**Kick-off: hand dispenser for pure acids and bases**

Trace-analysis laboratories dose high-purity acid and alkali all day. Pouring contaminates the stock and splashes people. They need a hand-operated piston dispenser that screws on to the reagent bottle. We plan 3,000 a year.

**Dose**
- 1 to 10 ml, in steps no coarser than 0.25 ml, within 60 µl at any setting.
- Users can correct the dose by at least 150 µl either way.
- Changing the dose takes under 10 seconds, gloved, without tools.

**Handling**
- Lift and press need no more than 25 N. The ends of the stroke survive a 100 N pull or shove.
- No taller than 550 mm on its bottle at full lift; 0.5 kg at most without the bottle.
- The outlet reaches the middle of a vessel 150 mm across and 150 mm tall beside the bottle, and turns to any side while the bottle stays closed.
- Priming liquid goes back into the bottle. Nothing drips at rest. With the delivery part off for cleaning, a push must not squirt acid.

**Fits**
- Our 1 litre glass bottle: 101 x 225 mm, GL45 neck (45 x 4 mm thread), 30 mm bore.
- It draws from the floor of bottles 160 to 221 mm deep, rim to floor, without cutting anything.
- Incoming air passes a standard female Luer socket, for a filter.

**Environment**
- Nitric, hydrochloric and sulphuric acid, and ammonia, at 15 to 40 °C. Hydrofluoric acid is excluded.
- No rubber or steel in the liquid. Cleaning is by rinsing and wiping, not autoclaving.

**Cost and making**
- Factory cost under 90 euros without the bottle.
- We are a plastics moulder with a turning shop. We cannot grind glass or ceramics, and two fitters assemble and calibrate everything.

## Design

**What the hand and the acid ask for**

The purity rule splits the product in two. Everything the liquid touches must be fluoropolymer, sapphire or another inert material. Everything else can be cheap. At 90 euros I can't afford fluoropolymer throughout, and the mass limit agrees. The grip sleeve holds about 40 cm³, which is 36 g in polypropylene (PP) and 86 g in PTFE. So the outer shell is moulded PP around a fluoropolymer liquid path.

Bore and stroke come next. A 10 mm bore needs 127 mm of stroke for 10 ml. Against a 70 mm stroke that adds 57 mm to the body and 57 mm to the lift, and the total reaches about 597 mm, over the 550 mm limit. A 20 mm bore needs only 32 mm, but then 0.1 mm of play is worth 31 µl, half the error budget. I take 13.5 mm: 143 mm² x 70 mm = 10.02 ml, or 7 mm per millilitre. A 25 N press can build 25 / 143 = 0.17 MPa, so I design the liquid path for 2 bar.

**A piston that needs no grinding**

A ground glass piston in a glass cylinder needs no seal, but it needs a gap of a few micrometres. We can't grind one, and dried salts would seize it. I use a moulded PFA cylinder with a 1.75 mm wall, bored and polished after annealing. Hoop stress at 2 bar is 0.2 x 6.75 / 1.75 = 0.8 MPa.

The piston is one turned PCTFE rod, 13 mm in diameter. Over its nose snaps a thin PTFE cup whose lip is 13.6 mm in the 13.5 mm bore. An FKM O-ring inside the cup, on the dry side, keeps pressing the lip outward as the PTFE creeps. No rubber meets the liquid.

**Setting and trimming the dose**

A threaded spindle would set the dose finely, but 63 mm of travel at 1.5 mm pitch is 42 turns, which is no ten-second job. A plain friction clamp is quick, but every 0.1 mm of slip costs 14 µl. I choose a toothed slider. A track inside the sleeve has 45° teeth at 1.4 mm pitch, so one tooth is 0.2 ml. A glass-filled stop block carries five matching teeth and is drawn outward by a knob. Three quarters of a turn on a 1.5 mm thread frees 1.1 mm, and the teeth are 0.7 mm high. A leaf spring of 0.15 mm stainless strip, on the dry side, lifts them clear and holds the slider where it is left.

When the sleeve rises, the block meets a stop ring on the fixed support tube. A lower knob therefore gives a longer stroke.

The lower stop is the collar of a PEEK calibration screw, landing on the same ring. Its 8 x 0.5 mm thread runs in the sleeve's top cap: 0.5 x 143 = 72 µl a turn, three turns each way. The piston is screwed and pinned to this screw, so calibration never changes the 0.8 mm gap under the seal. A snap-in cover locks the screw every twelfth of a turn, or 6 µl.

**Valves, and what happens when the arm comes off**

Three 6 mm sapphire balls do all the checking. One standard size serves the cost aim. The inlet ball falls shut by gravity. The outlet ball has a tantalum spring: 0.22 N over the 14 mm² inside its contact circle opens at about 0.16 bar. The tallest column of sulphuric acid above the tip, 109 mm, makes 0.02 bar, so the outlet stays shut at rest.

The third ball sits in the discharge valve. A slotted nose on the arm's outlet seat holds it off its cone. Pull the arm away and a light tantalum spring behind the ball pushes it shut. Flow alone would let a very slow push weep past. On the shut ball, which weighs 0.0044 N, the spring still presses with about 0.12 N.

For priming, a quarter-turn plug in the arm either passes liquid to the nozzle or joins the outlet to a return bore. A cylindrical plug would loosen as it wears. Mine has a 1:5 taper and is drawn in by an O-ring on its dry tail. About 30 N on the 5.7° half angle gives roughly 300 N on 390 mm² of land, 0.8 MPa before friction, against 0.2 MPa of liquid.

At 2 bar the outlet and return sockets push the arm off with 0.2 x 83 = 17 N. Hooks behind lugs on two rails carry that. With the lever off, the arm's housing lifts 3.5 mm and the whole arm then pulls off forwards.

**Joining the bottle**

A PTFE block joins bottle, pump, arm and air inlet. Its flange lies on the bottle's rim under a GL45 ring of ETFE, which stays captive on the block. The block can turn under the ring, so the outlet faces any side. A PP collar keyed on the ring takes the hand.

For bottle depth I could supply tubes to cut, but the brief forbids cutting. An FEP tube slides inside a larger one through a PTFE gland, which also keeps air out once the level falls below it.

**Making 3,000 a year**

The PP parts are injection moulded, with most walls near 2 mm and draft on deep faces. Unscrewing cores form most of the internal threads. The track is a separate moulding welded into the sleeve, because the sleeve's core couldn't draw off cross teeth. The PTFE and PCTFE parts are turned, which asks for thread reliefs, lead-ins and straight drilled passages. PFA parts are moulded, annealed, then bored where they seal. Tubes are cut from extruded stock. Balls, O-rings and the plug's washer are bought.

**Assembly for two fitters**

1. Build the plug valve with its outlet ball, seat and discharge tube, slide the arm housing over it, lay in the cap strap and weld on the arm cover.
2. Drop ring, collar and housing over the block; add vent cap and filling valve, then the return nipple, and last the discharge valve, whose flange holds the nipple in.
3. Push on the arm; add lever, nozzle and tip cap.
4. Stack cylinder, support tube, union nut and the sleeve with its slider, then weld on the stop ring.
5. Snap the seal on the piston, pin piston to calibration screw, add the top cap, lower them in and screw the cap on.
6. Clamp this cartridge to the block, fit the suction and return tubes, calibrate by weighing and snap in the cover.

**Check against the brief**

- Dose range and step: met, 1 to 10 ml by 0.2 ml, with 0.25 ml allowed.
- Error within 60 µl: to be tested at 20 °C, missed when warm. The nominal bore gives 20 µl too much at 10 ml, and its tolerance of ±0.0215 mm can add 32 µl. The screw corrects every stroke by the same amount, so trimming at 10 ml can leave about 46 µl at 1 ml. Users should calibrate near their working dose. PFA and PP grow by about 0.012% per degree, so a pump trimmed at 20 °C gives some 72 µl too much at 10 ml and 40 °C. It must be trimmed again when warm, at the working dose, and the buyer has yet to say whether that will do.
- Correction: not shown for every unit. The screw gives about 215 µl each way, but trimming out the bore's 52 µl leaves 163 against 150, and each 0.1 mm in the moulded lengths can take 14 more. Those tolerances must be worked out, or the screw given more travel.
- Dose change in 10 seconds: to be tested; it takes two three-quarter turns and a slide.
- Hand force: estimated at 15 N at the start of a lift and 18 N at the start of a press; to be tested.
- 100 N at the stops: the lower one sees 1.8 MPa on the ring. At the upper one the teeth bear 4.8 MPa, but their 45° flanks could need up to 100 N of clamp. To be tested; if the knob can't give it, the flanks must be steeper.
- Height: met, 483 mm at full lift, under 550.
- Mass: estimated at 0.35 kg; to be weighed.
- Reach: met. The tip is 84 mm out from the bottle's side and 233 mm up; the hanging cap strap ends 166 mm up. The vessel's middle is 75 mm out, its rim 150 mm up.
- Outlet to any side: met, 360°.
- GL45 neck and Luer: met. The parts entering the neck span 23 mm in its 30 mm bore, and the Luer socket is 4.29 mm wide with a 6% taper.
- Bottle depth: met, 144 to about 247 mm below the rim, for 160 to 221.
- Priming return: met by the plug valve.
- No drip: the spring holds the tallest column about eight times over, but the open tip stays full of liquid; to be tested.
- No squirt with the arm off: to be tested, with very slow pushes too. The safety ball's spring is there to shut it as soon as the arm comes off.
- Liquid path: met, no rubber or steel. The tantalum springs and the glass bottle are why hydrofluoric acid stays excluded.
- Temperature: to be tested at both ends, for seal friction above all.
- Rinsing clean, and acid or ammonia vapour on the PP shell, the PEEK screw, the FKM O-rings and the steel leaf spring: to be tested. Ammonia is known to attack FKM, and hydrochloric acid that steel, so FFKM rings and a nickel-alloy leaf must replace them unless the vapour is kept out.
- Cost: not costed; parts and fitters' hours must be added up before release. The PP shell, the common ball and the snap joints serve it.

Another need is missed: a hard shove with the outlet shut isn't safe yet. A 100 N shove against a closed tip cap, or against the safety ball with the arm off, makes 7 bar, well above the 2 bar I design for. Before release the block needs a relief valve that lets acid from the pump back into the bottle at about 2 bar, tested so that such a shove can't burst or part anything. A press above 0.2 x 143 = 29 N would then dose short. Still to be worked out are the valve's place among the block's passages, its seat and spring, and a bore wide enough for a sudden shove. The model doesn't have this relief valve.

design.py (build123d, millimetres) builds the pieces and their assembly, and ends with product, the parts list, where each made piece names the folder of its shop programs. Its other words: bodies: what moves as one, the first standing still; joins: how the copies of a body hold; joints: a tree, each at 0 in the pose drawn; after: joints that move first; holds_by: the pair that keeps a setting, or hand, or load; stops: copies that meet at the end of a range; couples: gears, screws, belts and cables; springs: their two ends; order: each copy with the way it comes from, and how far; show: about six seconds of the product at work; comes_out: pulls right out; bends: pressed aside as the other moves; yearly: how many are made in a year; spec: the ratings, loads, sizes and flows of such a product; turn: leaves its place by turning; aside: pushed off its place meanwhile; fills: oil, gas, sand, potting or vacuum in a vessel, not drawn; tolerances: datums, sizes and fits that matter, by piece. Part 1 of 2:

FILE: design.py
"""Analog bottle-top dispenser for trace analysis, 1 to 10 ml, on a 1 litre bottle."""
from math import cos, radians, sin, sqrt, tan

from build123d import *


WALL, PLAY, TIGHT, SEAM, BARB = 2, 0.3, 0.1, 0.3, 0.4
TAPER = 0.55  # degrees of draft on deep walls
DRAFT = tan(radians(TAPER))
POINT = tan(radians(31))  # depth of a drill's point over its radius

# Threads: major diameter, pitch
GL45, RING_THREAD, VALVE_THREAD, STUD_THREAD, FINE_THREAD = (45, 4), (33, 2), (12, 1), (6, 1), (8, 0.5)
SEAT_THREAD, KNOB_THREAD, CAP_THREAD = (41, 1.5), (5, 1.5), (7, 1)  # moulded

# Bottle with a GL45 neck: (r, z), with a corner's radius or the middle of an arc
BOTTLE_H, BOTTLE_FLOOR, NECK_THREAD = 225, 4, (211, 222)
BOTTLE_OUT = [(0, 0), (50.5, 0, 7), (50.5, 125), (25, 201, 44, 165), (21, 205, 3), (21, 209.5), (22.5, NECK_THREAD[0]),
              (22.5, NECK_THREAD[1]), (20.5, 223.5), (20.5, BOTTLE_H), (0, BOTTLE_H)]
BOTTLE_IN = [(0, BOTTLE_FLOOR), (47.5, BOTTLE_FLOOR, 5), (47.5, 125), (22.5, 199, 41, 164), (15, 207, 6), (15, BOTTLE_H + 1), (0, BOTTLE_H + 1)]

# Collar: a GL45 cap
COLLAR_D, COLLAR_H, COLLAR_BAND, SEAL_DEPTH, THREAD_START = 57.5, 29.2, 4.5, 21, 2
WING_R, WING_W = 35, 4
NUT_D, NUT_TOP, DOGS, DOG_R, DOG_W = 52, 27, 6, 22.5, 4
COLLAR_Z = BOTTLE_H - SEAL_DEPTH

# Valve block, heights from the bottle's rim
FLANGE_D, FLANGE_H, JOURNAL_D, JOURNAL_H, BLOCK_D, BLOCK_H = 42, 3, 37, 8.5, 34, 56
RELIEF_D, RELIEF_H, RELIEF_W, KEYWAY_W, KEYWAY_DEPTH = 30, 44.5, 3.5, 3, 1.5
SOCKET_D, SOCKET_H, WELL_H, PASSAGE_D = 25, 50.5, 46.5, 4
PORT_DEPTH, PORT_THREAD, PORT_CORE = 11, 9, 11
OUTLET_H, RETURN_H, VENT_H = 37, 26, 32.5
SIDE_X, SIDE_D, VENT_D, NIPPLE_D, PLUG_IN = 10, 2.5, 3, 5, 5  # return and vent bores, and the size of their sockets
NIPPLE_L, NIPPLE_COLLAR_D, NIPPLE_COLLAR_H, LAND_W = 20, 9.5, 1.5, 1.5
CROSS_L, CROSS_W, CROSS_DEPTH = 7.5, 2.5, 1.5  # slot that keeps the lifted inlet ball from sealing
OUTLET_Z, RETURN_Z, VENT_Z = BOTTLE_H + OUTLET_H, BOTTLE_H + RETURN_H, BOTTLE_H + VENT_H

# Tubes: outside, bore
THIN_TUBE, FILL_TUBE, SLIDE_TUBE = (3, 2), (8, 6), (5.8, 4)
TUBE_GRIP, RING_GRIP, LEAD_IN = 0.2, 0.3, 0.4  # a plain socket, or a ring, deforms its tube by so much
FILL_L, SLIDE_L, RETURN_L, MITRE, SLIDE_Z, GLAND_D, GLAND_L = 123, 125, 45, 30, 8, 11, 9

# Ball valves, lengths from the end that seals in the block
BALL_D, CHAMBER_D, CONE_D, PILOT_D, PILOT_L = 6, 7.5, 5.4, 10.5, 2.5
VALVE_THREAD_TO, HEAD_FROM, HEX_FROM, HEAD_TO, HEAD_D, HEAD_AF = 10.5, 13, 14.5, 18.5, 15, 10
INLET_CHAMBER, INLET_BORE, OLIVE_L, OLIVE_D, OLIVE_NECK, OLIVE_CREST = 5.5, 3, 10, 6.3, 5.9, 2
DISCHARGE_L, DISCHARGE_CHAMBER, SAFETY_CHAMBER_D, RETAINER_TO, SPIGOT_D = 28, 24, 6.5, 17.5, 9
OUTLET_SEAT_D, OUTLET_CHAMBER_D, SEAT_L, NOSE_D, NOSE_L, NOSE_BORE, NOSE_SLOT = 8.5, 7.2, 4, 3.8, 4.5, 2, 1.5
SPRING_D, SPRING_WIRE, SPRING_COILS, SPRING_FREE, OUTLET_LIFT = 5, 0.4, 7, 6.5, 0.8
SAFETY_SPRING_D, SAFETY_SPRING_WIRE, SAFETY_SPRING_COILS, SAFETY_SPRING_FREE, SAFETY_WELL_D, SAFETY_WELL_FROM = 4, 0.3, 12, 9, 4.4, 12

# Block housing, vent cap and safety ring
BODY_D, BODY_H, BODY_WALL, HUB_BEAD = 55.5, 48.6, 2.3, 2
HOLLOW_R, HOLLOW_DEPTH, KEYHOLE_D = 20.5, 3.7, 16
VENT_CAP_D, VENT_CAP_X, VENT_CATCH, VENT_SKIRT = 20, 29.5, 4.2, 7
LUER_D, LUER_L, LUER_TAPER = 4.29, 8, 0.06  # female Luer, ISO 80369-7
RING_D, RING_H, RING_FLOOR, RING_SKIRT, RING_GAP = 56, 8, 3, 8.5, 0.7
BODY_Z = BOTTLE_H + JOURNAL_H
RING_Z = BODY_Z + BODY_H + RING_GAP

# Pump: 13.5 bore x 70 stroke = 10 ml
BORE, PER_ML, MOST_ML, STEP_ML = 13.5, 7, 10, 0.2
CYLINDER_D, CYLINDER_L, CYLINDER_NECK, FOOT_D, FOOT_H = 17, 92, 3.8, 24.8, 3
SUPPORT_D, STOP_RING_D, STOP_RING_H, STOP_RING_SOCKET = 21, 27.4, 10.7, 8.2
PISTON_D, STUD_L, TAP_L, TAP_DRILL_L, FLOOR_GAP = 13, 14, 15.5, 18.5, 0.8
SEAL_D, SEAL_BORE, SEAL_BEAD_D, SEAL_FLOOR, SEAL_CATCH, SEAL_L, LIP_H, LIP_W = 13.3, 11.7, 11, 2, 2.8, 10, 7, 1.2
SEAL_RING, SEAL_GROOVE = (9.1, 1.6), 2.2  # O-ring behind the lip, BS 4518 size 0091-16: bore, cord
SEAL_MOUTH, SEAL_RAMP = 12.4, tan(radians(18))  # the O-ring's lead-in, ISO 3601-2
SEAL_BEAD_W, SEAL_NECK_TO, SEAL_DRAW = 0.6, 4.5, 0.05  # the bead's cone draws the cup on to the piston's nose by so much
LOCK_HOLE, LOCK_PIN_L, LOCK_PIN_DROP = 2, 12, 10
SCREW_COLLAR_D, SCREW_COLLAR_H, SCREW_L, SCREW_THREAD_FROM, SCREW_SLOT, SCREW_ROOM = 17, 3, 21, 5, (2.5, 5), 2

# Sleeve, piston seat and volume lock
SLEEVE_D, SLEEVE_BORE, SLEEVE_Z, SLEEVE_BASE, FLARE_Z, SEAT_Z = 40.5, 34, 286.5, 2.5, 387, 398
SEAT_D, SEAT_H, SEAT_SPIGOT, SEAT_RIBS, COVER_D = 44, 15, 8, 6, 20
SEAT_BOSS_D, SEAT_BOSS_DROP, PEG_D, PEG_R, PEGS, PEG_HOLES = 12.5, 3.5, 1.8, 8.2, 4, 12
SLOT_L, SLOT_W, SLOT_Z, SET_ML = 79, 5.6, 332, 7.4
TICK_FROM, TICK_SHORT, TICK_LONG, TICK_W, TICK_DEPTH = 27, 9, 16, 0.5, 0.2  # degrees round from the slot
TRACK_R, TRACK_W, TEETH_W, TOOTH_H, KEY_L, OVERRUN = 15, 15.4, 12, 0.7, 10, 0.2
STOP_L, STOP_TEETH, STOP_PLATE, STOP_T, STOP_STUD = 12.6, 5, 1.4, 2.5, 21
LEAF_T, LEAF_R, LEAF_RUNG, LEAF_KNEE, LEAF_TIP, LEAF_TAIL = 0.15, 1, 1, 5, 9.8, 1
LEAF_PRESS, LEAF_FREE = 0.4, 16  # its tips stand into the lanes by so much, and each knee is bent so many degrees further
POINTER_D, POINTER_R, POINTER_TIP = 13.5, 22.5, 9.5
KNOB_D, KNOB_END_D, KNOB_L, KNOB_HOLE, KNOB_FLUTES, KNOB_TURN = 11.5, 8.5, 14.5, 12, 12, 270
TOOTH = PER_ML * STEP_ML
TRAVEL = PER_ML * (MOST_ML - 1)
KNOB_Z = SLOT_Z + TRAVEL / 2 - PER_ML * (SET_ML - 1)
STOP_BACK, LEAF_WINDOW, LANE_Y = TRACK_R - TOOTH_H - STOP_T, STOP_TEETH * TOOTH + 0.2, (TRACK_W + TEETH_W) / 4
CYLINDER_Z = BOTTLE_H + SOCKET_H
SUPPORT_Z = CYLINDER_Z + FOOT_H
STOP_RING_Z = SLOT_Z + TRAVEL / 2 + STOP_L / 2 + PER_ML
SUPPORT_L = STOP_RING_Z + STOP_RING_SOCKET - SUPPORT_Z
PISTON_Z, SCREW_Z = BOTTLE_H + WELL_H + FLOOR_GAP + SEAL_FLOOR, STOP_RING_Z + STOP_RING_H
PISTON_L = SCREW_Z - PISTON_Z

# Arm, heights from its lower edge
ARM_Z, ARM_WALL, TIP_X, BEND_R, BEND_H, THROAT_R = 243, 1.8, -135, 16, 11, 12
BEND_X = TIP_X + BEND_R
ARM_ROWS = [(BEND_X, 5, 32), (-95, 6.8, 33), (-70, 10.2, 34), (-45, 13.3, 35.2), (-20, 14.8, 36.5)]  # x, half width, crown
ARM_BELLY = [(-100, BEND_H + THROAT_R), (-86, 19.5), (-78, 14.5), (-73, 8.5), (-68.5, 4), (-67, 0)]
SPOUT_D, SPOUT_BORE, SPOUT_H, SPOUT_SLIT, WINDOW_W, WINDOW_X = 13, 10.4, 9, 6.8, 4.4, -122
PLUG_X, BOSS_D, BOSS_H, GRIP_RIB_X, GRIP_RIB_H = -54.5, 13, 37.7, -31.5, 19
FLOOR_T, FLOOR_REAR, TONGUE_W, TONGUE_TEETH, TONGUE_STEP = 2.6, -28, 9, 6, (-1.3, 2.4)
LEVER_D, LEVER_H, LEVER_L, LEVER_DROP = 13.5, 6, 25, 3
LEVER_TURN, LUG_R, LUG_H, LUG_ARC, FINGER_W, FINGER_L, STEM_PLAY = 90, 5.1, 8, 230, 4, 7, 0.45
LEVER_Z = ARM_Z + BOSS_H + SEAM
BOSS_FOOT = BOSS_H - LUG_H - SEAM - WALL

# Bayonet between arm and block housing, heights from the arm's lower edge
ARM_LIFT, RAIL_X, RAIL_Y, RAIL_W, RAIL_TOP = 3.5, -33, 8.2, 3.8, 24
HOOK_X, HOOK_T, HOOK_PLAY, LOWER_HOOK_TOP, DETENT_R, DETENT_H = -29.9, 3.2, 0.1, 14.5, 1.6, 0.55
FIN_X, FIN_T, FIN_W, GUIDE_T, GUIDE_Y, WELD_X = -37, 3, 21, 1.6, 8, (-61, -42)
HOOK_SEAT = RAIL_TOP - ARM_LIFT + PLAY

# Recirculation valve, from the crossing of its plug and the outlet
PLUG_D, PLUG_TAPER, PLUG_TOP, PLUG_FOOT, WAY_D, PLUG_TIGHT, PORT_LAND, FOOT_LAND = 11, 1 / 5, 6, -15.4, 2.5, 0.04, 9, 3
STEM_D, STEM_AF, STEM_OFFSET, STEM_GRIP = 7, 4.6, 0.3, 5  # the flats lie off centre, so the lever fits one way only
TAIL_D, WASHER, WASHER_T, PLUG_RING, PLUG_SQUEEZE = 5, (10, 5.3), 1, (5, 2.5), 0.6
CLIP_D, CLIP_T, CLIP_GROOVE, CLIP_MOUTH, TAIL_HEAD = 10, 1.7, 3.2, 2.5, 1
BARREL_TOP, BARREL_FOOT, BARREL_REAR, BARREL_FRONT, INLET_BARREL_D = 7.5, -16, 29.5, -15, 14
RETURN_BARREL_D, SPRING_FLOOR, TUBE_SOCKET, GROOVE_DEPTH, JOG = 8, 7, 8, 3, 30
RETURN_DROP = OUTLET_H - RETURN_H
STEM_TOP, STEM_GROOVE = LEVER_Z + STEM_GRIP - 0.5 - OUTLET_Z, LEVER_Z - FINGER_L - OUTLET_Z
CLIP_TOP = BARREL_FOOT - WASHER_T - PLUG_RING[1] + PLUG_SQUEEZE
TAIL_END = CLIP_TOP - CLIP_T - TAIL_HEAD
NIPPLE_FLOOR = PLUG_IN - BLOCK_D / 2 - NIPPLE_L - PLAY - PLUG_X

# Tip cap and strap
CAP_Z, CAP_D, CAP_FLANGE_D, CAP_NECK_D, CAP_TRAVEL, TIP_Z, TIP_BEVEL = 223.5, 8, 12.5, 9, 4, 233, 0.3
NOZZLE_H, NOZZLE_NECK, NOZZLE_KEY, NIB_H, NIB_ARC = 3.5, 6, (3, 9), 1.7, 60
STRAP_W, STRAP_T, EYE_D, PIN_D, HINGE_X, FORK_R, SWING = 3.6, 1.4, 17, 2, -64.5, 8.5, 80
HINGE_Z = ARM_Z + PIN_D / 2 + 0.1
NOZZLE_Z = ARM_Z + BEND_H - NOZZLE_H

# Where valves and balls lie
BALL_RISE = BALL_D / sqrt(2) - CONE_D / 2  # over the mouth of a 90 degree seat
PORT_X = PORT_DEPTH - BLOCK_D / 2
SEAT_X = PORT_X - DISCHARGE_L
INLET_Z = BOTTLE_H + PORT_DEPTH
FILL_Z = INLET_Z - HEAD_TO - FILL_L
INLET_BALL_Z = INLET_Z - INLET_CHAMBER + BALL_RISE
OUTLET_BALL_X = SEAT_X - SEAT_L - BALL_RISE
SAFETY_BALL_X = SEAT_X + NOSE_L + sqrt(BALL_D**2 - NOSE_BORE**2) / 2
SAFETY_SPRING_X = PORT_X - SAFETY_WELL_FROM
SAFETY_SPRING_L = SAFETY_SPRING_X - SAFETY_BALL_X - sqrt(BALL_D**2 - (SAFETY_SPRING_D - 2 * SAFETY_SPRING_WIRE) ** 2) / 2
SPRING_X = PLUG_X + SPRING_FLOOR
SPRING_L = OUTLET_BALL_X - sqrt(BALL_D**2 - (SPRING_D - 2 * SPRING_WIRE) ** 2) / 2 - SPRING_X
INLET_LIFT = INLET_Z - sqrt(BALL_D**2 - PASSAGE_D**2) / 2 - INLET_BALL_Z

BASE = (Align.CENTER, Align.CENTER, Align.MIN)
CUT = Mode.SUBTRACT


def turned(profile, mode=Mode.ADD, plane=Plane.XZ, arc=360):
    """Revolves (r, z) points about the plane's upright; (r, z, R) rounds a corner, (r, z, rm, zm) ends an arc."""
    with BuildSketch(plane) as section:
        with BuildLine():
            for a, b in zip(profile, [*profile[1:], profile[0]]):
                ThreePointArc(a[:2], b[2:], b[:2]) if len(b) == 4 else Line(a[:2], b[:2])
        make_face()
        for r, z, radius in (p for p in profile if len(p) == 3):
            fillet(section.vertices().sort_by_distance((r, z))[0], radius)
    return revolve(section.sketch, Axis(plane.origin, plane.y_dir), arc, mode=mode)


def prism(outline, plane, amount, mode=Mode.ADD, both=False, taper=0):
    """Extrudes a polygon along the plane's normal."""
    with BuildSketch(plane) as section:
        Polygon(*outline, align=None)
    return extrude(section.sketch, amount, dir=plane.z_dir, both=both, taper=taper, mode=mode)


def sector(radius, start, arc, plane, depth, mode=Mode.ADD):
    """A drafted sector of a disc, which hangs below the plane."""
    with BuildSketch(plane) as section:
        with BuildLine():
            rim = CenterArc((0, 0), radius, start, arc)
            Polyline(rim @ 1, (0, 0), rim @ 0)
        make_face()
    extrude(section.sketch, depth, dir=-plane.z_dir, taper=TAPER, mode=mode)


def along_x(z):
    """The plane in which a profile (r, x) is turned about a level axis at that height."""
    return Plane((0, 0, z), x_dir=(0, 0, 1), z_dir=(0, 1, 0))


def rack(count, root, crest):
    """The zigzag of an odd number of teeth, with a crest in the middle."""
    return [((k - count) * TOOTH / 2, crest if k % 2 else root) for k in range(2 * count + 1)]


def stud():
    """Profile of an M6 stud with its relief, down from a shoulder at z = 0."""
    r = STUD_THREAD[0] / 2
    return [(r - 0.7, 0), (r - 0.7, -2), (r, -2), (r, 0.8 - STUD_L), (r - 0.8, -STUD_L), (0, -STUD_L)]


def tube(size, length, mitre=0):
    with BuildPart() as piece:
        with BuildSketch(Plane.XY.offset(length)):
            Circle(size[0] / 2)
            Circle(size[1] / 2, mode=CUT)
        extrude(amount=-length - size[0])
        split(bisect_by=Plane.XY.rotated((0, mitre, 0)))
    return piece.part


def o_ring(size):
    with BuildPart() as piece:
        Torus(sum(size) / 2, size[1] / 2)
    return piece.part


def gate_flat():
    """Sinks the gate scar in the rim of a foot."""
    with Locations((FOOT_D / 2, 0)):
        Box(1.2, FOOT_D, FOOT_D, mode=CUT)


def sleeve_bore(z):
    return SLEEVE_BORE / 2 + DRAFT * (z - SLEEVE_Z - SLEEVE_BASE)


def make_bottle():
    with BuildPart() as piece:
        turned(BOTTLE_OUT)
        turned(BOTTLE_IN, CUT)
    return piece.part


def make_thread_ring():
    r, thread, ceiling, bore = NUT_D / 2, GL45[0] / 2, SEAL_DEPTH + FLANGE_H, (JOURNAL_D + PLAY) / 2
    with BuildPart() as piece:  # GL45 cap thread; dogs take the collar's torque
        turned([(thread + 0.6, THREAD_START), (r + 0.25, THREAD_START), (r, NUT_TOP, 1.5), (bore, NUT_TOP), (bore, ceiling), (thread, ceiling, 0.8), (thread, THREAD_START + 0.6)])
        with Locations((0, 0, NUT_TOP)), PolarLocations(DOG_R, DOGS):
            Box(DOG_W, DOG_W, WALL - 0.2, align=BASE)
    return piece.part


def make_collar():
    r, top, bore = COLLAR_D / 2, BODY_D / 2, (NUT_D + PLAY) / 2
    skin = [(r - 0.6, 0), (r, COLLAR_BAND), (top, COLLAR_H)]
    with BuildPart() as piece:  # keyed on the dogs, and shut in between thread ring and housing
        turned([*skin, (DOG_R - 1, COLLAR_H), (DOG_R - 1, NUT_TOP), (bore, NUT_TOP, 0.6), (bore + 0.25, THREAD_START), (bore + 0.7, 0)])
        with Locations((0, 0, NUT_TOP)), PolarLocations(DOG_R, DOGS):
            Box(DOG_W + PLAY, DOG_W + 0.2, COLLAR_H - NUT_TOP, align=BASE, mode=CUT)
        for z, reach, width in ((COLLAR_BAND, WING_R, WING_W), (COLLAR_H, WING_R - 1, WING_W - 0.6)):  # grip wing
            with BuildSketch(Plane.XY.offset(z)), Locations((0.7 - top, 0)):
                Rectangle(reach - top + 0.7, width, align=(Align.MAX, Align.CENTER))
        loft()
        for side in (89.5, 269.5):  # seams
            turned([(x - 0.25, z) for x, z in skin] + [(r + 1, COLLAR_H), (r + 1, 0)], CUT, Plane.XZ.rotated((0, 0, side)), 1)
    return piece.part


def make_valve_block():
    r, thread, port, socket = BLOCK_D / 2, RING_THREAD[0] / 2, VALVE_THREAD[0] / 2, SOCKET_D / 2
    wide, thin, side, vent = NIPPLE_D / 2, (THIN_TUBE[0] - TUBE_GRIP) / 2, SIDE_D / 2, VENT_D / 2
    floor, well = BLOCK_D / 2 - PLUG_IN, CYLINDER_D / 2
    with BuildPart() as piece:
        turned([(port, 0), (FLANGE_D / 2, 0), (FLANGE_D / 2, FLANGE_H), (JOURNAL_D / 2, FLANGE_H), (JOURNAL_D / 2, JOURNAL_H),
                (r - BARB, JOURNAL_H), (r - BARB, JOURNAL_H + HUB_BEAD), (r, JOURNAL_H + HUB_BEAD),
                (r, RELIEF_H - 0.5), (r - 0.5, RELIEF_H), (RELIEF_D / 2, RELIEF_H), (RELIEF_D / 2, RELIEF_H + RELIEF_W), (thread, RELIEF_H + RELIEF_W),
                (thread, BLOCK_H - 1.3), (thread - 1.3, BLOCK_H), (socket, BLOCK_H), (socket, SOCKET_H),
                (well + LEAD_IN, SOCKET_H), (well, SOCKET_H - LEAD_IN), (well, WELL_H), (PASSAGE_D / 2, WELL_H),
                (PASSAGE_D / 2, PORT_DEPTH), (PORT_CORE / 2, PORT_DEPTH), (PORT_CORE / 2, PORT_THREAD), (port, PORT_THREAD)])
        with BuildSketch(Plane.XY.offset(PORT_DEPTH)):
            SlotOverall(CROSS_L, CROSS_W)
        extrude(amount=CROSS_DEPTH, mode=CUT)
        with BuildSketch(Plane.YZ.offset(r - KEYWAY_DEPTH)):  # keyway for the housing
            SlotCenterPoint((0, BLOCK_H), (0, JOURNAL_H + HUB_BEAD), KEYWAY_W)
        extrude(amount=KEYWAY_W, mode=CUT)
        turned([(0, -r), (port, -r), (port, PORT_THREAD - BLOCK_D / 2), (PORT_CORE / 2, PORT_THREAD - BLOCK_D / 2), (PORT_CORE / 2, PORT_X),
                (vent, PORT_X), (vent, 0), (0, 0)], CUT, along_x(OUTLET_H))
        for way, height, bore in ((-1, RETURN_H, side), (1, VENT_H, vent)):  # return and vent passages
            turned([(0, way * r), (wide + LEAD_IN, way * r), (wide, way * (r - LEAD_IN)), (wide, way * floor), (1, way * floor),
                    (1, way * SIDE_X), (0, way * SIDE_X)], CUT, along_x(height))
            turned([(0, 0), (bore, 0), (bore, height + 1.5), (0, height + 1.5 + bore * POINT)], CUT, Plane.XZ.shift_origin((way * SIDE_X, 0, 0)))
        with Locations((-SIDE_X, 0)):
            Cylinder(thin, PLUG_IN, align=BASE, mode=CUT)
            Cone(thin + LEAD_IN, thin, LEAD_IN, align=BASE, mode=CUT)
    return piece.part


def housing_openings():
    """A keyhole in front for discharge valve and return nipple, and a hole behind for the vent cap"""
    r = BODY_D / 2 + 1
    with BuildPart() as openings:
        with BuildSketch(Plane.YZ.offset(-r)):
            with Locations((0, OUTLET_Z - BODY_Z)):
                Circle(KEYHOLE_D / 2)
            SlotCenterPoint((0, RETURN_Z + 4 - BODY_Z), (0, RETURN_Z - BODY_Z), NIPPLE_COLLAR_D + 1)
        extrude(amount=r - SIDE_X - 2, taper=1)
        turned([(0, r), (VENT_CAP_D / 2 + 0.2, r), (VENT_CAP_D / 2, SIDE_X + 2), (0, SIDE_X + 2)], plane=along_x(VENT_Z - BODY_Z))
    return openings.part


def rail():
    """The arm's hooks drop behind two lugs, past a detent, on to a seat"""
    web, edge, back, root = RAIL_Y + WALL, RAIL_Y + RAIL_W, HOOK_X + HOOK_T + HOOK_PLAY, BODY_WALL - BODY_D / 2 + 0.5
    level = Plane.XY.offset(ARM_Z - BODY_Z)
    with BuildPart() as bar:
        prism([(root, RAIL_Y), (RAIL_X, RAIL_Y + 0.1), (RAIL_X, web), (back, web), (back, edge), (root + 1, edge)], level.offset(ARM_LIFT), RAIL_TOP - ARM_LIFT)
        for x, z, height in ((HOOK_X - HOOK_PLAY, ARM_LIFT, ARM_LIFT - PLAY), (HOOK_X - HOOK_PLAY, HOOK_SEAT, ARM_LIFT - PLAY), (back, HOOK_SEAT - WALL, WALL)):
            prism([(RAIL_X, web), (x, web), (x, edge), (RAIL_X, edge)], level.offset(z), height)
        with Locations(level * Pos(HOOK_X + HOOK_T / 2, web, LOWER_HOOK_TOP + DETENT_R - 0.4)):
            Cone(DETENT_R, 0.3, DETENT_H, rotation=(-90, 0, 0), align=BASE)
    return bar.part


def make_block_housing():
    r, hub, web = BODY_D / 2, BLOCK_D / 2, VENT_Z - BODY_Z
    inner, hollow = r - BODY_WALL, r + HOLLOW_R - HOLLOW_DEPTH
    outside = [(0, 0), (r, 0, 0.5), (r, BODY_H, 1.3), (0, BODY_H)]
    with BuildPart() as piece:
        turned([(inner + 0.3, 0), (r + 1, 0), (r + 1, BODY_H), (inner + 0.3, BODY_H), (inner, web + 1), (hub + 0.35, web + 1), (hub + 0.05, HUB_BEAD),
                (hub - BARB, HUB_BEAD), (hub - BARB, HUB_BEAD - 0.8), (hub + 0.2, 0), (hub + WALL, 0), (hub + WALL + 0.3, web - 1), (inner, web - 1)])
        with Locations((0, hollow, web), (0, -hollow, web)):  # finger hollows and the wall behind them
            Cylinder(HOLLOW_R + WALL, BODY_D, rotation=(0, 90, 0))
            Cylinder(HOLLOW_R, BODY_D, rotation=(0, 90, 0), mode=CUT)
        turned(outside, Mode.INTERSECT)
        add([rail(), mirror(rail(), Plane.XZ, mode=Mode.PRIVATE)])
        with BuildSketch(Plane.XY.offset(HUB_BEAD)), Locations((hub, 0)):  # the key swivels the block
            Rectangle(2 * KEYWAY_DEPTH - PLAY, KEYWAY_W - 0.2)
        extrude(amount=web, taper=TAPER)
        add(housing_openings(), mode=CUT)
    return piece.part


def make_vent_cap():
    r, stem, hub, mouth = VENT_CAP_D / 2, (NIPPLE_D + TIGHT) / 2, LUER_D / 2 + 1.3, VENT_CAP_X - BLOCK_D / 2
    end = mouth + PLUG_IN
    with BuildPart() as piece:  # the stem seals in the block, and its Luer socket takes an air filter or drying tube
        turned([(LUER_D / 2, 0), (r - 0.05, 0, 0.8), (r, VENT_CATCH), (r - 0.1, VENT_SKIRT), (r - 1.5, VENT_SKIRT), (r - 1.6, WALL), (hub, WALL), (hub - 0.25, LUER_L),
                (stem, mouth + KEYWAY_DEPTH), (stem, end - 0.8), (stem - LEAD_IN, end), (1.2, end), ((LUER_D - LUER_TAPER * LUER_L) / 2, LUER_L)])
        for start in (-20, 160):  # barbs behind the housing's wall
            turned([(r - 0.5, VENT_CATCH), (r + 0.2 + BARB, VENT_CATCH), (r + 0.2 + BARB, VENT_CATCH + 0.5), (r - 0.5, VENT_SKIRT)], plane=Plane.XZ.rotated((0, 0, start)), arc=40)
    return piece.part


def valve_body(nose):
    """Threaded shank, flange and hexagon for a 10 mm deep socket, followed by the profile of nose and bore."""
    r, pilot, head = VALVE_THREAD[0] / 2, PILOT_D / 2, HEAD_D / 2
    with BuildPart() as piece:
        turned([(CHAMBER_D / 2, 0), (pilot, 0), (pilot, PILOT_L), (r, PILOT_L + r - pilot), (r, VALVE_THREAD_TO), (pilot, VALVE_THREAD_TO),
                (pilot, HEAD_FROM), (head, HEAD_FROM), (head, HEAD_TO), *nose])
        with BuildSketch(Plane.XY.offset(HEX_FROM)):
            Circle(HEAD_D)
            RegularPolygon(HEAD_AF / 2, 6, major_radius=False, mode=CUT)
        extrude(amount=HEAD_TO - HEX_FROM, mode=CUT)
    return piece.part


def olive():
    """A short, square-backed barb; it stretches the stiff FEP by the 5% that it springs back from."""
    crest, end = OLIVE_D / 2, HEAD_TO + OLIVE_L
    back = end - 2.5 - OLIVE_CREST
    return [(OLIVE_NECK / 2, HEAD_TO), (OLIVE_NECK / 2, back), (crest, back), (crest, back + OLIVE_CREST), (crest - 0.6, end)]


def push_fit(size, end):
    """The end of a spigot: a relief, a narrow sealing land and a lead-in."""
    r = (size + TIGHT) / 2
    return [(r - 0.12, end - LAND_W - 1.5), (r, end - LAND_W - 1), (r, end - 1), (r - LEAD_IN, end)]


def spigot():
    """A second land seals at the mouth of the socket."""
    r, land = (SPIGOT_D + TIGHT) / 2, HEAD_TO + 1 + LAND_W
    return [(r, HEAD_TO), (r, land), (r - 0.12, land + 0.5), *push_fit(SPIGOT_D, DISCHARGE_L)]


def make_filling_valve():
    bore = INLET_BORE / 2
    return valve_body([*olive(), (bore, HEAD_TO + OLIVE_L), (bore, INLET_CHAMBER + CONE_D / 2 - bore), (CONE_D / 2, INLET_CHAMBER), (CHAMBER_D / 2, INLET_CHAMBER)])


def make_discharge_valve():
    bore, chamber, apex = PASSAGE_D / 2, SAFETY_CHAMBER_D / 2, DISCHARGE_CHAMBER + CONE_D / 2
    return valve_body([*spigot(), (bore, DISCHARGE_L), (bore, apex - bore), (chamber, apex - chamber), (chamber, RETAINER_TO), (CHAMBER_D / 2, RETAINER_TO)])


def make_ball_retainer():
    r, bore, well = (CHAMBER_D + TIGHT) / 2, VENT_D / 2, SAFETY_WELL_D / 2
    with BuildPart() as piece:  # shuts the safety ball into a short chamber that the flow sweeps clear of air
        turned([(bore, PLAY), (r, PLAY), (r, RETAINER_TO - 1), (r - LEAD_IN, RETAINER_TO), (well, RETAINER_TO),
                (well, SAFETY_WELL_FROM), (bore, SAFETY_WELL_FROM)])  # the well holds the ball's spring
    return piece.part


def make_outlet_seat():
    r, bore = (OUTLET_SEAT_D + TIGHT) / 2, NOSE_BORE / 2
    with BuildPart() as piece:
        turned([(bore, -NOSE_L), (NOSE_D / 2, -NOSE_L), (NOSE_D / 2, 0), (r, 0), (r, SEAT_L - 0.6), (r - 0.3, SEAT_L), (CONE_D / 2, SEAT_L),
                (bore, SEAT_L - CONE_D / 2 + bore)])
        with Locations((0, 0, -NOSE_L)):  # liquid passes the safety ball through this slot
            Box(NOSE_D + 1, NOSE_SLOT, NOSE_SLOT, align=BASE, mode=CUT)
    return piece.part


def make_ball():
    with BuildPart() as piece:
        Sphere(BALL_D / 2)
    return piece.part


def make_valve_spring():
    return tube((SPRING_D, SPRING_D - 2 * SPRING_WIRE), SPRING_L)


def make_safety_spring():
    return tube((SAFETY_SPRING_D, SAFETY_SPRING_D - 2 * SAFETY_SPRING_WIRE), SAFETY_SPRING_L)


def make_return_nipple():
    r, bore, collar, shoulder = (NIPPLE_D + TIGHT) / 2, SIDE_D / 2, NIPPLE_COLLAR_D / 2, PLUG_IN + NIPPLE_COLLAR_H
    end = push_fit(NIPPLE_D, NIPPLE_L)
    with BuildPart() as piece:  # the discharge valve's flange laps over the collar and keeps it in the block
        turned([(bore, PLAY), (r - LEAD_IN, PLAY), (r, PLAY + 1), (r, PLUG_IN), (collar, PLUG_IN), (collar, shoulder), (end[0][0], shoulder), *end, (bore, NIPPLE_L)])
    return piece.part


def make_return_tube():
    return tube(THIN_TUBE, RETURN_L, MITRE)


def make_filling_tube():
    return tube(FILL_TUBE, FILL_L)


def make_tube_gland():
    r, lip, ring, groove = GLAND_D / 2, (SLIDE_TUBE[0] - TUBE_GRIP) / 2, (FILL_TUBE[0] - RING_GRIP) / 2, (FILL_TUBE[0] + PLAY) / 2
    with BuildPart() as piece:
        turned([(lip + LEAD_IN, -WALL), (r, -WALL), (r, GLAND_L), (ring + LEAD_IN, GLAND_L), (ring, GLAND_L - LEAD_IN), (ring, WALL), (groove, WALL), (groove, 0),
                (lip, 0), (lip, LEAD_IN - WALL)])
    return piece.part


def make_tube_extension():
    return tube(SLIDE_TUBE, SLIDE_L, MITRE)


def make_cylinder():
    r, bore, neck = CYLINDER_D / 2, BORE / 2, (CYLINDER_D + TIGHT) / 2
    with BuildPart() as piece:  # the neck seals in the block's well, tighter under pressure; the flat foot takes clamp and side loads
        turned([(bore, -CYLINDER_NECK), (neck - LEAD_IN, -CYLINDER_NECK), (neck, 1 - CYLINDER_NECK), (neck, 0), (FOOT_D / 2, 0), (FOOT_D / 2, FOOT_H), (r, FOOT_H),
                (r, CYLINDER_L), (bore + 0.75, CYLINDER_L), (bore, CYLINDER_L - 0.75)])
        gate_flat()
    return piece.part


def make_support_tube():
    r, waist = SUPPORT_D / 2, CYLINDER_D / 2 + 0.1
    mouth = waist + DRAFT * SUPPORT_L / 2
    with BuildPart() as piece:
        turned([(mouth, 0), (FOOT_D / 2, 0), (FOOT_D / 2, FOOT_H), (r, FOOT_H), (r, SUPPORT_L - 0.5), (r - 0.5, SUPPORT_L), (mouth, SUPPORT_L), (waist, SUPPORT_L / 2)])
        gate_flat()
    return piece.part


def make_safety_ring():
    r, well, thread, bore = RING_D / 2, SLEEVE_D / 2 + PLAY, RING_THREAD[0] / 2, (SUPPORT_D + PLAY) / 2
    floor = SUPPORT_Z + FOOT_H - RING_Z
    with BuildPart() as piece:  # union nut
        turned([(r, 0), (r - 0.15, RING_H, 0.8), (well + 0.1, RING_H, 0.4), (well, floor + RING_FLOOR, 0.5), (bore, floor + RING_FLOOR), (bore, floor), (thread, floor),
                (thread, floor - RING_SKIRT + 0.6), (thread + 0.6, floor - RING_SKIRT), (thread + 2.8, floor - RING_SKIRT), (thread + 2.95, floor, 0.5),
                (well + WALL, floor, 1), (well + WALL + 0.15, RING_H - WALL, 0.5), (r - WALL - 0.15, RING_H - WALL, 0.5), (r - WALL, 0)])
    return piece.part


def make_stop_ring():
    r, socket, bore = STOP_RING_D / 2, SUPPORT_D / 2, (BORE + PLAY) / 2
    with BuildPart() as piece:  # welded on the support tube inside the sleeve; the lead-in passes the seal's lip
        turned([(socket + 0.08, 0), (r, 0), (r, 2.5), (socket + WALL, 2.5), (socket + WALL - 0.15, STOP_RING_H), (bore + 0.5, STOP_RING_H), (bore, STOP_RING_H - 1.5),
                (bore, STOP_RING_SOCKET), (socket, STOP_RING_SOCKET)])
    return piece.part


def lock_hole(shoulder):
    """Drilled through piston and stud once they are screwed tight."""
    with Locations((0, 0, shoulder - LOCK_PIN_DROP)):
        Cylinder(LOCK_HOLE / 2, CYLINDER_D, rotation=(0, 90, 0), mode=CUT)


def make_lock_pin():
    with BuildPart() as piece:  # pressed in; keeps the piston from unscrewing when the sleeve is turned
        Cylinder((LOCK_HOLE + TIGHT) / 2, LOCK_PIN_L, align=BASE)
        chamfer(piece.edges().sort_by(Axis.Z)[-1], LEAD_IN)
    return piece.part


def piston_nose():
    """A head with a lead-in and a 45 degree back, a neck for the seal's bead, and the land that carries the O-ring."""
    r, bead, catch = SEAL_BORE / 2 - 0.03, SEAL_BEAD_D / 2, SEAL_CATCH + SEAL_DRAW
    neck = bead - 0.05
    return [(r - 0.5, 0), (r, 1), (r, catch + bead - r), (neck, catch + bead - neck), (neck, SEAL_NECK_TO), (r, SEAL_NECK_TO), (r, SEAL_L + PLAY)]


def make_piston():
    r, tap, core = PISTON_D / 2, STUD_THREAD[0] / 2, (STUD_THREAD[0] - STUD_THREAD[1]) / 2
    (nose, shoulder), root, low, high = piston_nose()[-1], SEAL_RING[0] / 2, LIP_H - SEAL_GROOVE / 2, LIP_H + SEAL_GROOVE / 2
    hole = [(0, TAP_DRILL_L + core * POINT), (core, TAP_DRILL_L)]  # the lower one takes up the air under the seal
    foot = [*hole, (core, 0), *piston_nose()[:-1], (nose, low), (root, low), (root, high), (nose, high), (nose, shoulder), (r, shoulder)]
    head = [*hole, (core, TAP_L), (tap, TAP_L), (tap, 0), (r - 0.5, 0), (r, 0.5)]
    with BuildPart() as piece:
        turned(foot + [(x, PISTON_L - z) for x, z in reversed(head)])
        lock_hole(PISTON_L)
    return piece.part


def seal_skin():
    r, lip = SEAL_D / 2, (BORE + TIGHT) / 2
    return [(r, -SEAL_FLOOR), (r, LIP_H - LIP_W), (lip, LIP_H - LIP_W / 2), (lip, LIP_H + LIP_W / 2), (r, LIP_H + LIP_W), (r, SEAL_L)]


def seal_hollow():
    """From the mouth down: a rounded lead-in, the O-ring's seat, and below it the bead, which the O-ring never passes."""
    mouth, bore, bead, crest = SEAL_MOUTH / 2, SEAL_BORE / 2, SEAL_BEAD_D / 2, SEAL_CATCH + SEAL_BEAD_W
    return [(mouth, SEAL_L, 0.1), (bore, SEAL_L - (mouth - bore) / SEAL_RAMP, 1), (bore, crest + (bore - bead) / SEAL_RAMP), (bead, crest), (bead, SEAL_CATCH),
            (bore, SEAL_CATCH + bead - bore), (bore, 0)]


def make_piston_seal():
    with BuildPart() as piece:  # a thin cup snapped over the piston's nose; an O-ring on its dry side presses the lip out
        turned([(0, -SEAL_FLOOR), *seal_skin(), *seal_hollow(), (0, 0)])
    return piece.part


def make_calibration_screw():
    r, collar = FINE_THREAD[0] / 2, SCREW_COLLAR_D / 2
    with BuildPart() as piece:  # its collar is the lower stop; three turns each way, of 72 microlitres each
        turned([(0, SCREW_L), (r - 0.5, SCREW_L), (r, SCREW_L - 0.5), (r, SCREW_THREAD_FROM), (r - 0.5, SCREW_THREAD_FROM), (r - 0.5, SCREW_COLLAR_H),
                (collar, SCREW_COLLAR_H), (collar, 0), *stud()])
        with Locations((0, 0, SCREW_L - SCREW_SLOT[1])):
            Box(SCREW_COLLAR_D, *SCREW_SLOT, align=BASE, mode=CUT)
        lock_hole(0)
    return piece.part


def make_sleeve():
    r, thread, shoulder, guide = SLEEVE_D / 2, SEAT_THREAD[0] / 2, SEAT_Z - SLEEVE_Z, (SUPPORT_D + PLAY) / 2
    top, middle, flare = shoulder + SEAT_SPIGOT, SLOT_Z - SLEEVE_Z, FLARE_Z - SLEEVE_Z
    seam = [(r, flare - SEAM), (r - SEAM, flare), (r, flare + SEAM)]
    with BuildPart() as piece:
        turned([(guide, 0), (r, 0, 1), *seam, (SEAT_D / 2, shoulder - 1.2), (SEAT_D / 2, shoulder - 0.15), (thread, shoulder), (thread, top - 0.6), (thread - 0.6, top),
                (sleeve_bore(SLEEVE_Z + top), top), (SLEEVE_BORE / 2, SLEEVE_BASE), (guide, SLEEVE_BASE)])
        with BuildSketch(Plane.YZ):
            with Locations((0, middle)):
                SlotOverall(SLOT_L, SLOT_W, rotation=90)
        extrude(amount=-SLEEVE_D, mode=CUT)
        groove = [(r - TICK_DEPTH, -TICK_W / 2), (r + 1, -TICK_W / 2), (r + 1, TICK_W / 2), (r - TICK_DEPTH, TICK_W / 2)]
        for arc, pitch in ((TICK_SHORT, TOOTH), (TICK_LONG, PER_ML)):  # the scale
            tick = turned(groove, Mode.PRIVATE, Plane.XZ.rotated((0, 0, 180 - TICK_FROM - arc)), arc)
            with Locations(*[(0, 0, middle - TRAVEL / 2 + k * pitch) for k in range(round(TRAVEL / pitch) + 1)]):
                add(tick, mode=CUT)
    return piece.part


def make_piston_seat():
    r, thread, boss, recess, roof = SEAT_D / 2, SEAT_THREAD[0] / 2, SEAT_BOSS_D / 2, COVER_D / 2, SEAT_H - WALL
    with BuildPart() as piece:
        turned([(thread + 0.4, 0), (r + 0.2, 0), (r - 0.2, SEAT_H - 3.5, 6), (r - 1, SEAT_H, 1.2), (recess + 0.2, SEAT_H), (recess, roof + WALL / 2 + 0.5),
                (recess + BARB, roof + WALL / 2), (recess + BARB, roof), (FINE_THREAD[0] / 2, roof), (FINE_THREAD[0] / 2, -SEAT_BOSS_DROP), (boss - 0.3, -SEAT_BOSS_DROP),
                (boss, roof - WALL, 0.5), (recess + 1.8, roof - WALL), (recess + 2.8, roof), (thread - 0.5, roof, 0.8), (thread, SEAT_SPIGOT + 1), (thread, 0.4)])
        with PolarLocations(r - 0.45, SEAT_RIBS):
            Cone(1, 0.55, SEAT_H - 4, align=BASE)
        with Locations((0, 0, roof - WALL)), PolarLocations(PEG_R, PEG_HOLES):  # lock the cover every 6 microlitres
            Cylinder((PEG_D + PLAY) / 2, WALL, align=BASE, mode=CUT)
    return piece.part


def make_calibration_cover():
    r, blade = COVER_D / 2, SEAT_Z + SEAT_H - WALL - SCREW_Z - SCREW_L + SCREW_SLOT[1] - SCREW_ROOM
    with BuildPart() as piece:
        turned([(0, 0), (r, 0), (r + BARB, WALL / 2 - 0.3), (r + BARB, WALL / 2), (r, WALL / 2 + 0.5), (r - 0.1, WALL), (0, WALL)])
        with BuildSketch():  # blade and pegs lock the calibration screw to the seat
            Rectangle(FINE_THREAD[0] - 1.2, SCREW_SLOT[0] - 0.1)
        extrude(amount=-blade, taper=1)
        with Locations((0, 0, -WALL)), PolarLocations(PEG_R, PEGS):
            Cylinder(PEG_D / 2, WALL, align=BASE)
        with PolarLocations(r, 1, 45):  # notch for the tool's pin
            Box(WALL, WALL + 1, 3 * WALL, mode=CUT)
    return piece.part


def make_track():
    """Lies along x with its teeth down; z = 0 is the sleeve's axis."""
    count = 2 * int((SLOT_Z - SLEEVE_Z - SLEEVE_BASE) / TOOTH) + 1
    half = count * TOOTH / 2
    with BuildPart() as piece:  # welded in, as the sleeve's core could not draw off the teeth
        prism([*rack(count, TRACK_R, TRACK_R - TOOTH_H), (half, SLEEVE_D), (-half, SLEEVE_D)], Plane.XZ, TEETH_W / 2, both=True)
        with Locations((0, 0, TRACK_R - TOOTH_H)), GridLocations(0, 2 * LANE_Y, 1, 2):  # smooth lanes for the leaf
            Box(2 * half, (TRACK_W - TEETH_W) / 2, TRACK_R, align=BASE)
        Cone(sleeve_bore(SLOT_Z - half), sleeve_bore(SLOT_Z + half), 2 * half, rotation=(0, 90, 0), mode=Mode.INTERSECT)
        with BuildSketch(Plane.XY.offset(TRACK_R + 1)):  # a lug in each end of the sleeve's slot
            SlotOverall(SLOT_L - PLAY, SLOT_W - 0.2)
        extrude(amount=3.3)
        Box(TRAVEL + KEY_L + 2 * OVERRUN, SLOT_W + 0.1, SLEEVE_D, align=BASE, mode=CUT)
    return piece.part


def make_stop_block():
    half, r = STOP_TEETH * TOOTH / 2, KNOB_THREAD[0] / 2
    with BuildPart() as piece:
        Box(STOP_L, TRACK_W, STOP_PLATE, align=BASE)
        prism([*rack(STOP_TEETH, STOP_T, STOP_T + TOOTH_H), (half, 0), (-half, 0)], Plane.XZ, TEETH_W / 2 - 0.2, both=True)
        Box(2 * half, SLOT_W - 0.2, STOP_T + 3.2, align=BASE)
        turned([(0, 0), (r, 0), (r, STOP_STUD - 0.6), (r - 0.6, STOP_STUD), (0, STOP_STUD)])
        with BuildSketch():  # cored from the back
            SlotOverall(2 * half - 3, 2.2)
        extrude(amount=STOP_T + 1.2, taper=1, mode=CUT)
        Cone(0.9, 0.7, STOP_T + 6, align=BASE, mode=CUT)
    return piece.part


def leaf_line():
    """Half of the leaf's centre line: knee, tip and tail."""
    rise = STOP_T - STOP_PLATE - LEAF_T + LEAF_PRESS
    return [(LEAF_KNEE, LEAF_T / 2), (LEAF_TIP, LEAF_T / 2 + rise), (LEAF_TIP + LEAF_TAIL, LEAF_T / 2 + rise * (1 - LEAF_TAIL / (LEAF_TIP - LEAF_KNEE)))]


def make_leaf_spring():
    with BuildPart() as piece:  # four tips on the track's lanes lift the loosened teeth clear and hold the slider by friction
        with BuildLine(Plane.XZ) as path:
            FilletPolyline(*[(-x, z) for x, z in reversed(leaf_line())], *leaf_line(), radius=LEAF_R + LEAF_T / 2)
        with BuildSketch(Plane(path.wire() @ 0, (0, 1, 0), path.wire() % 0)):
            Rectangle(TRACK_W, LEAF_T)
        sweep(path=path.wire())
        with BuildSketch():  # two rungs are left, at the ends of the block's teeth
            Rectangle(LEAF_WINDOW, TEETH_W)
            with GridLocations(LEAF_WINDOW + 2 * LEAF_RUNG + STOP_L, 0, 2, 1):
                Rectangle(STOP_L, TEETH_W)
        extrude(amount=STOP_T, both=True, mode=CUT)
    return piece.part


def make_pointer():
    """A saddle washer under the knob; z = 0 is the sleeve's axis."""
    r = SLEEVE_D / 2
    with BuildPart() as piece:
        with BuildSketch(Plane.XY.offset(r - 3)):
            Circle(POINTER_D / 2)
            Polygon((-3, 5), (3, 5), (0.4, POINTER_TIP), (-0.4, POINTER_TIP), align=None)
        extrude(amount=POINTER_R - r + 3, taper=1.5)
        Cylinder(r, SLEEVE_D, rotation=(0, 90, 0), mode=CUT)
        with BuildSketch(Plane.XY.offset(r + 0.5)):  # key in the slot
            Rectangle(KEY_L, SLOT_W - PLAY)
            Rectangle(KNOB_THREAD[0] - 1, SLOT_W, mode=CUT)
        extrude(amount=-2.5)
        Cylinder((KNOB_THREAD[0] + 0.2) / 2, SLEEVE_D, align=BASE, mode=CUT)
    return piece.part


def make_knob():
    r, end, thread = KNOB_D / 2, KNOB_END_D / 2, KNOB_THREAD[0] / 2
    with BuildPart() as piece:
        turned([(thread, 0), (r, 0), (end, KNOB_L, 1), (0, KNOB_L), (0, KNOB_HOLE), (thread, KNOB_HOLE)])
        with PolarLocations(r + 0.1, KNOB_FLUTES, 180 / KNOB_FLUTES), Locations((0, 0, 1.5)):
            Cone(0.8, 0.9, KNOB_L, rotation=(0, -5, 0), align=BASE, mode=CUT)
    return piece.part


def cone(z, over=0):
    """A point on the 1:5 taper of the plug's bore, or so far outside it."""
    return (PLUG_D + PLUG_TAPER * z) / 2 + over, z


def make_recirculation_body(stock=0):
    way, seat, chamber, thin = WAY_D / 2, SEAT_X - SEAT_L - PLUG_X, OUTLET_CHAMBER_D / 2, (THIN_TUBE[0] - TUBE_GRIP) / 2
    fin_foot = ARM_Z + ARM_LIFT - OUTLET_Z

    def socket(size, floor, mouth, lead_in):
        return [(size / 2 - 1.5 * stock, floor), (size / 2 - stock, mouth - lead_in - stock), (size / 2 + lead_in, mouth)]

    with BuildPart() as piece:
        turned([(0, BARREL_FOOT), cone(BARREL_FOOT, WALL), cone(BARREL_TOP, WALL), (0, BARREL_TOP)])
        turned([(0, BARREL_FRONT), (thin + WALL, BARREL_FRONT), (thin + WALL, 0), (chamber + WALL, 0), (chamber + WALL, seat - 2), (INLET_BARREL_D / 2, seat - 1),
                (INLET_BARREL_D / 2, BARREL_REAR), (0, BARREL_REAR)], plane=along_x(0))
        Box(BARREL_REAR, 2 * WALL, RETURN_DROP, align=(Align.MIN, Align.CENTER, Align.MAX))
        turned([(0, 0), (RETURN_BARREL_D / 2, 0), (RETURN_BARREL_D / 2, BARREL_REAR), (0, BARREL_REAR)], plane=along_x(-RETURN_DROP))
        with BuildSketch(Plane.XZ), Locations((FIN_X - PLUG_X, fin_foot)):  # fins slide in the arm's guides, take the thrust, and end its lift
            Rectangle(FIN_T, BARREL_TOP - fin_foot, align=(Align.CENTER, Align.MIN))
        extrude(amount=FIN_W / 2, both=True, taper=TAPER)
        turned([(0, BARREL_FOOT), cone(BARREL_FOOT, -stock), cone(BARREL_TOP, -stock), (0, BARREL_TOP)], CUT)
        turned([(0, BARREL_FRONT), (thin + LEAD_IN, BARREL_FRONT), (thin, BARREL_FRONT + LEAD_IN), (thin, BARREL_FRONT + TUBE_SOCKET),
                (THIN_TUBE[1] / 2, BARREL_FRONT + TUBE_SOCKET), (THIN_TUBE[1] / 2, 0), (way, 0), (way, SPRING_FLOOR), (SPRING_D / 2 + 0.2, SPRING_FLOOR),
                (chamber - 0.1, SPRING_FLOOR + 2), (chamber, seat), *socket(OUTLET_SEAT_D, seat, seat + SEAT_L, 0)[:2],
                *socket(SPIGOT_D, seat + SEAT_L, BARREL_REAR, LEAD_IN), (0, BARREL_REAR)], CUT, along_x(0))
        turned([(0, 0), (way - 0.1, 0), (way + 0.25, NIPPLE_FLOOR), *socket(NIPPLE_D, NIPPLE_FLOOR, BARREL_REAR, LEAD_IN), (0, BARREL_REAR)], CUT, along_x(-RETURN_DROP))
    return piece.part


def plug_lands():
    """The plug bears only round the cross bore and below the return port, so a finger can turn it."""
    seated, foot, port = PLUG_TIGHT / 2, PLUG_FOOT + FOOT_LAND, PORT_LAND / 2
    return [cone(PLUG_FOOT, seated), cone(foot, seated), cone(foot + 1, -0.2), cone(-port - 1, -0.2), cone(-port, seated), cone(port, seated), cone(PLUG_TOP, -0.3)]

def make_plug():
    stem, tail, neck = STEM_D / 2, TAIL_D / 2, CLIP_GROOVE / 2
    with BuildPart() as piece:  # an O-ring on its tail, outside the liquid, draws it into the taper with about 30 N and takes up creep and wear
        turned([(0, TAIL_END), (tail - LEAD_IN, TAIL_END), (tail, TAIL_END + LEAD_IN), (tail, CLIP_TOP - CLIP_T), (neck, CLIP_TOP - CLIP_T), (neck, CLIP_TOP + 0.1),
                (tail, CLIP_TOP + 0.1), (tail, PLUG_FOOT), *plug_lands(), (stem, PLUG_TOP), (stem, STEM_GROOVE - 0.8), (stem, STEM_GROOVE + 0.8, stem - BARB, STEM_GROOVE),
                (stem, STEM_TOP - 0.5), (stem - 0.5, STEM_TOP), (0, STEM_TOP)])
        Cylinder(WAY_D / 2, 2 * PLUG_D, rotation=(0, 90, 0), mode=CUT)  # to the tip
        with BuildSketch(Plane.XZ.offset(PLUG_D / 2 - GROOVE_DEPTH)):  # a quarter turn left joins the outlet to the return bore
            with Locations((0, -RETURN_DROP / 2)):
                SlotCenterToCenter(RETURN_DROP, WAY_D, rotation=90)
        extrude(amount=PLUG_D, mode=CUT)
        with Locations((0, STEM_OFFSET, STEM_TOP - STEM_GRIP - 0.5)), GridLocations(0, STEM_AF + STEM_D, 1, 2):
            Box(PLUG_D, STEM_D, PLUG_D, align=BASE, mode=CUT)
    return piece.part


def make_plug_clip():
    with BuildPart() as piece:
        with BuildSketch():
            Circle(CLIP_D / 2)
            Circle((CLIP_GROOVE + 0.1) / 2, mode=CUT)
            Rectangle(CLIP_D, CLIP_MOUTH, align=(Align.MIN, Align.CENTER), mode=CUT)
        extrude(amount=CLIP_T)
    return piece.part


def lever_sole():
    return [(-LEVER_L - 1, -LEVER_DROP), (-LEVER_D / 2 - 2.5, -1.6), (-LEVER_D / 2 - 0.5, 0)]


def make_lever():
    r, bore = LEVER_D / 2, (STEM_D + 0.1) / 2
    with BuildPart() as piece:
        for x, lean, width, top in ((-3, 0, 8.5, LEVER_H - 0.1), (-LEVER_L, 3, 4.8, LEVER_H - 1.2)):  # blade
            with BuildSketch(Plane.YZ.rotated((0, lean, 0)).offset(x)) as section:
                with Locations((0, top)):
                    Trapezoid(width, LEVER_H + 4, 88.5, align=(Align.CENTER, Align.MAX))
                fillet(section.vertices().group_by(Axis.Y)[-1], 1.2)
        loft()
        fillet(piece.faces().sort_by(Axis.X)[0].edges().sort_by(Axis.Z)[1:], 1)
        prism([*lever_sole(), (0, 0), (0, -10), (-LEVER_L - 1, -10)], Plane.XZ, r, CUT, both=True)
        turned([(0, 0), (r, 0), (r - 0.15, LEVER_H, 1), (r - 1.8, LEVER_H), (r - 2.2, LEVER_H + 0.5), (0, LEVER_H + 0.5)])
        prism([(-LUG_R - 0.2, -2), (-LUG_R - 0.2, 2), (WALL - LEVER_L, 0.9), (WALL - LEVER_L, -0.9)], Plane.XY.offset(-LEVER_DROP), LEVER_H + 0.4, CUT, taper=1)  # cored
        turned([(0, 0), (r - 0.5, 0), (r - 0.7, 2 * SEAM), (0, 2 * SEAM)], CUT, Plane.XZ.rotated((0, 0, 90 + LUG_ARC / 2)), 360 - LUG_ARC)  # clears the boss's gate scar
        sector(LUG_R, 90 - LUG_ARC / 2, LUG_ARC, Plane.XY, LUG_H)  # two slits part this skirt into two stop lugs and a spring finger
        turned([(0, 0), (bore + 0.05, 0), (bore + 0.15, -LUG_H), (0, -LUG_H)], CUT)
        with BuildSketch(Plane.XY.offset(-LUG_H)), GridLocations(FINGER_W + 1, 0, 2, 1):
            Rectangle(1.2, r, align=(Align.CENTER, Align.MIN))
        extrude(amount=LUG_H, taper=TAPER, mode=CUT)
        with BuildSketch():
            Circle(bore)
            with Locations((0, STEM_OFFSET)):
                Rectangle(LEVER_D, STEM_AF + 0.1, mode=Mode.INTERSECT)
        extrude(amount=STEM_GRIP, mode=CUT)
        prism([(bore + 0.2, -LUG_H), (bore - BARB, -FINGER_L - 0.1), (bore - BARB, 0.25 - FINGER_L), (bore + 0.2, 0.6 - FINGER_L)],  # its barb is ramped both ways
              Plane.YZ, FINGER_W / 2 - 0.4, both=True)
    return piece.part
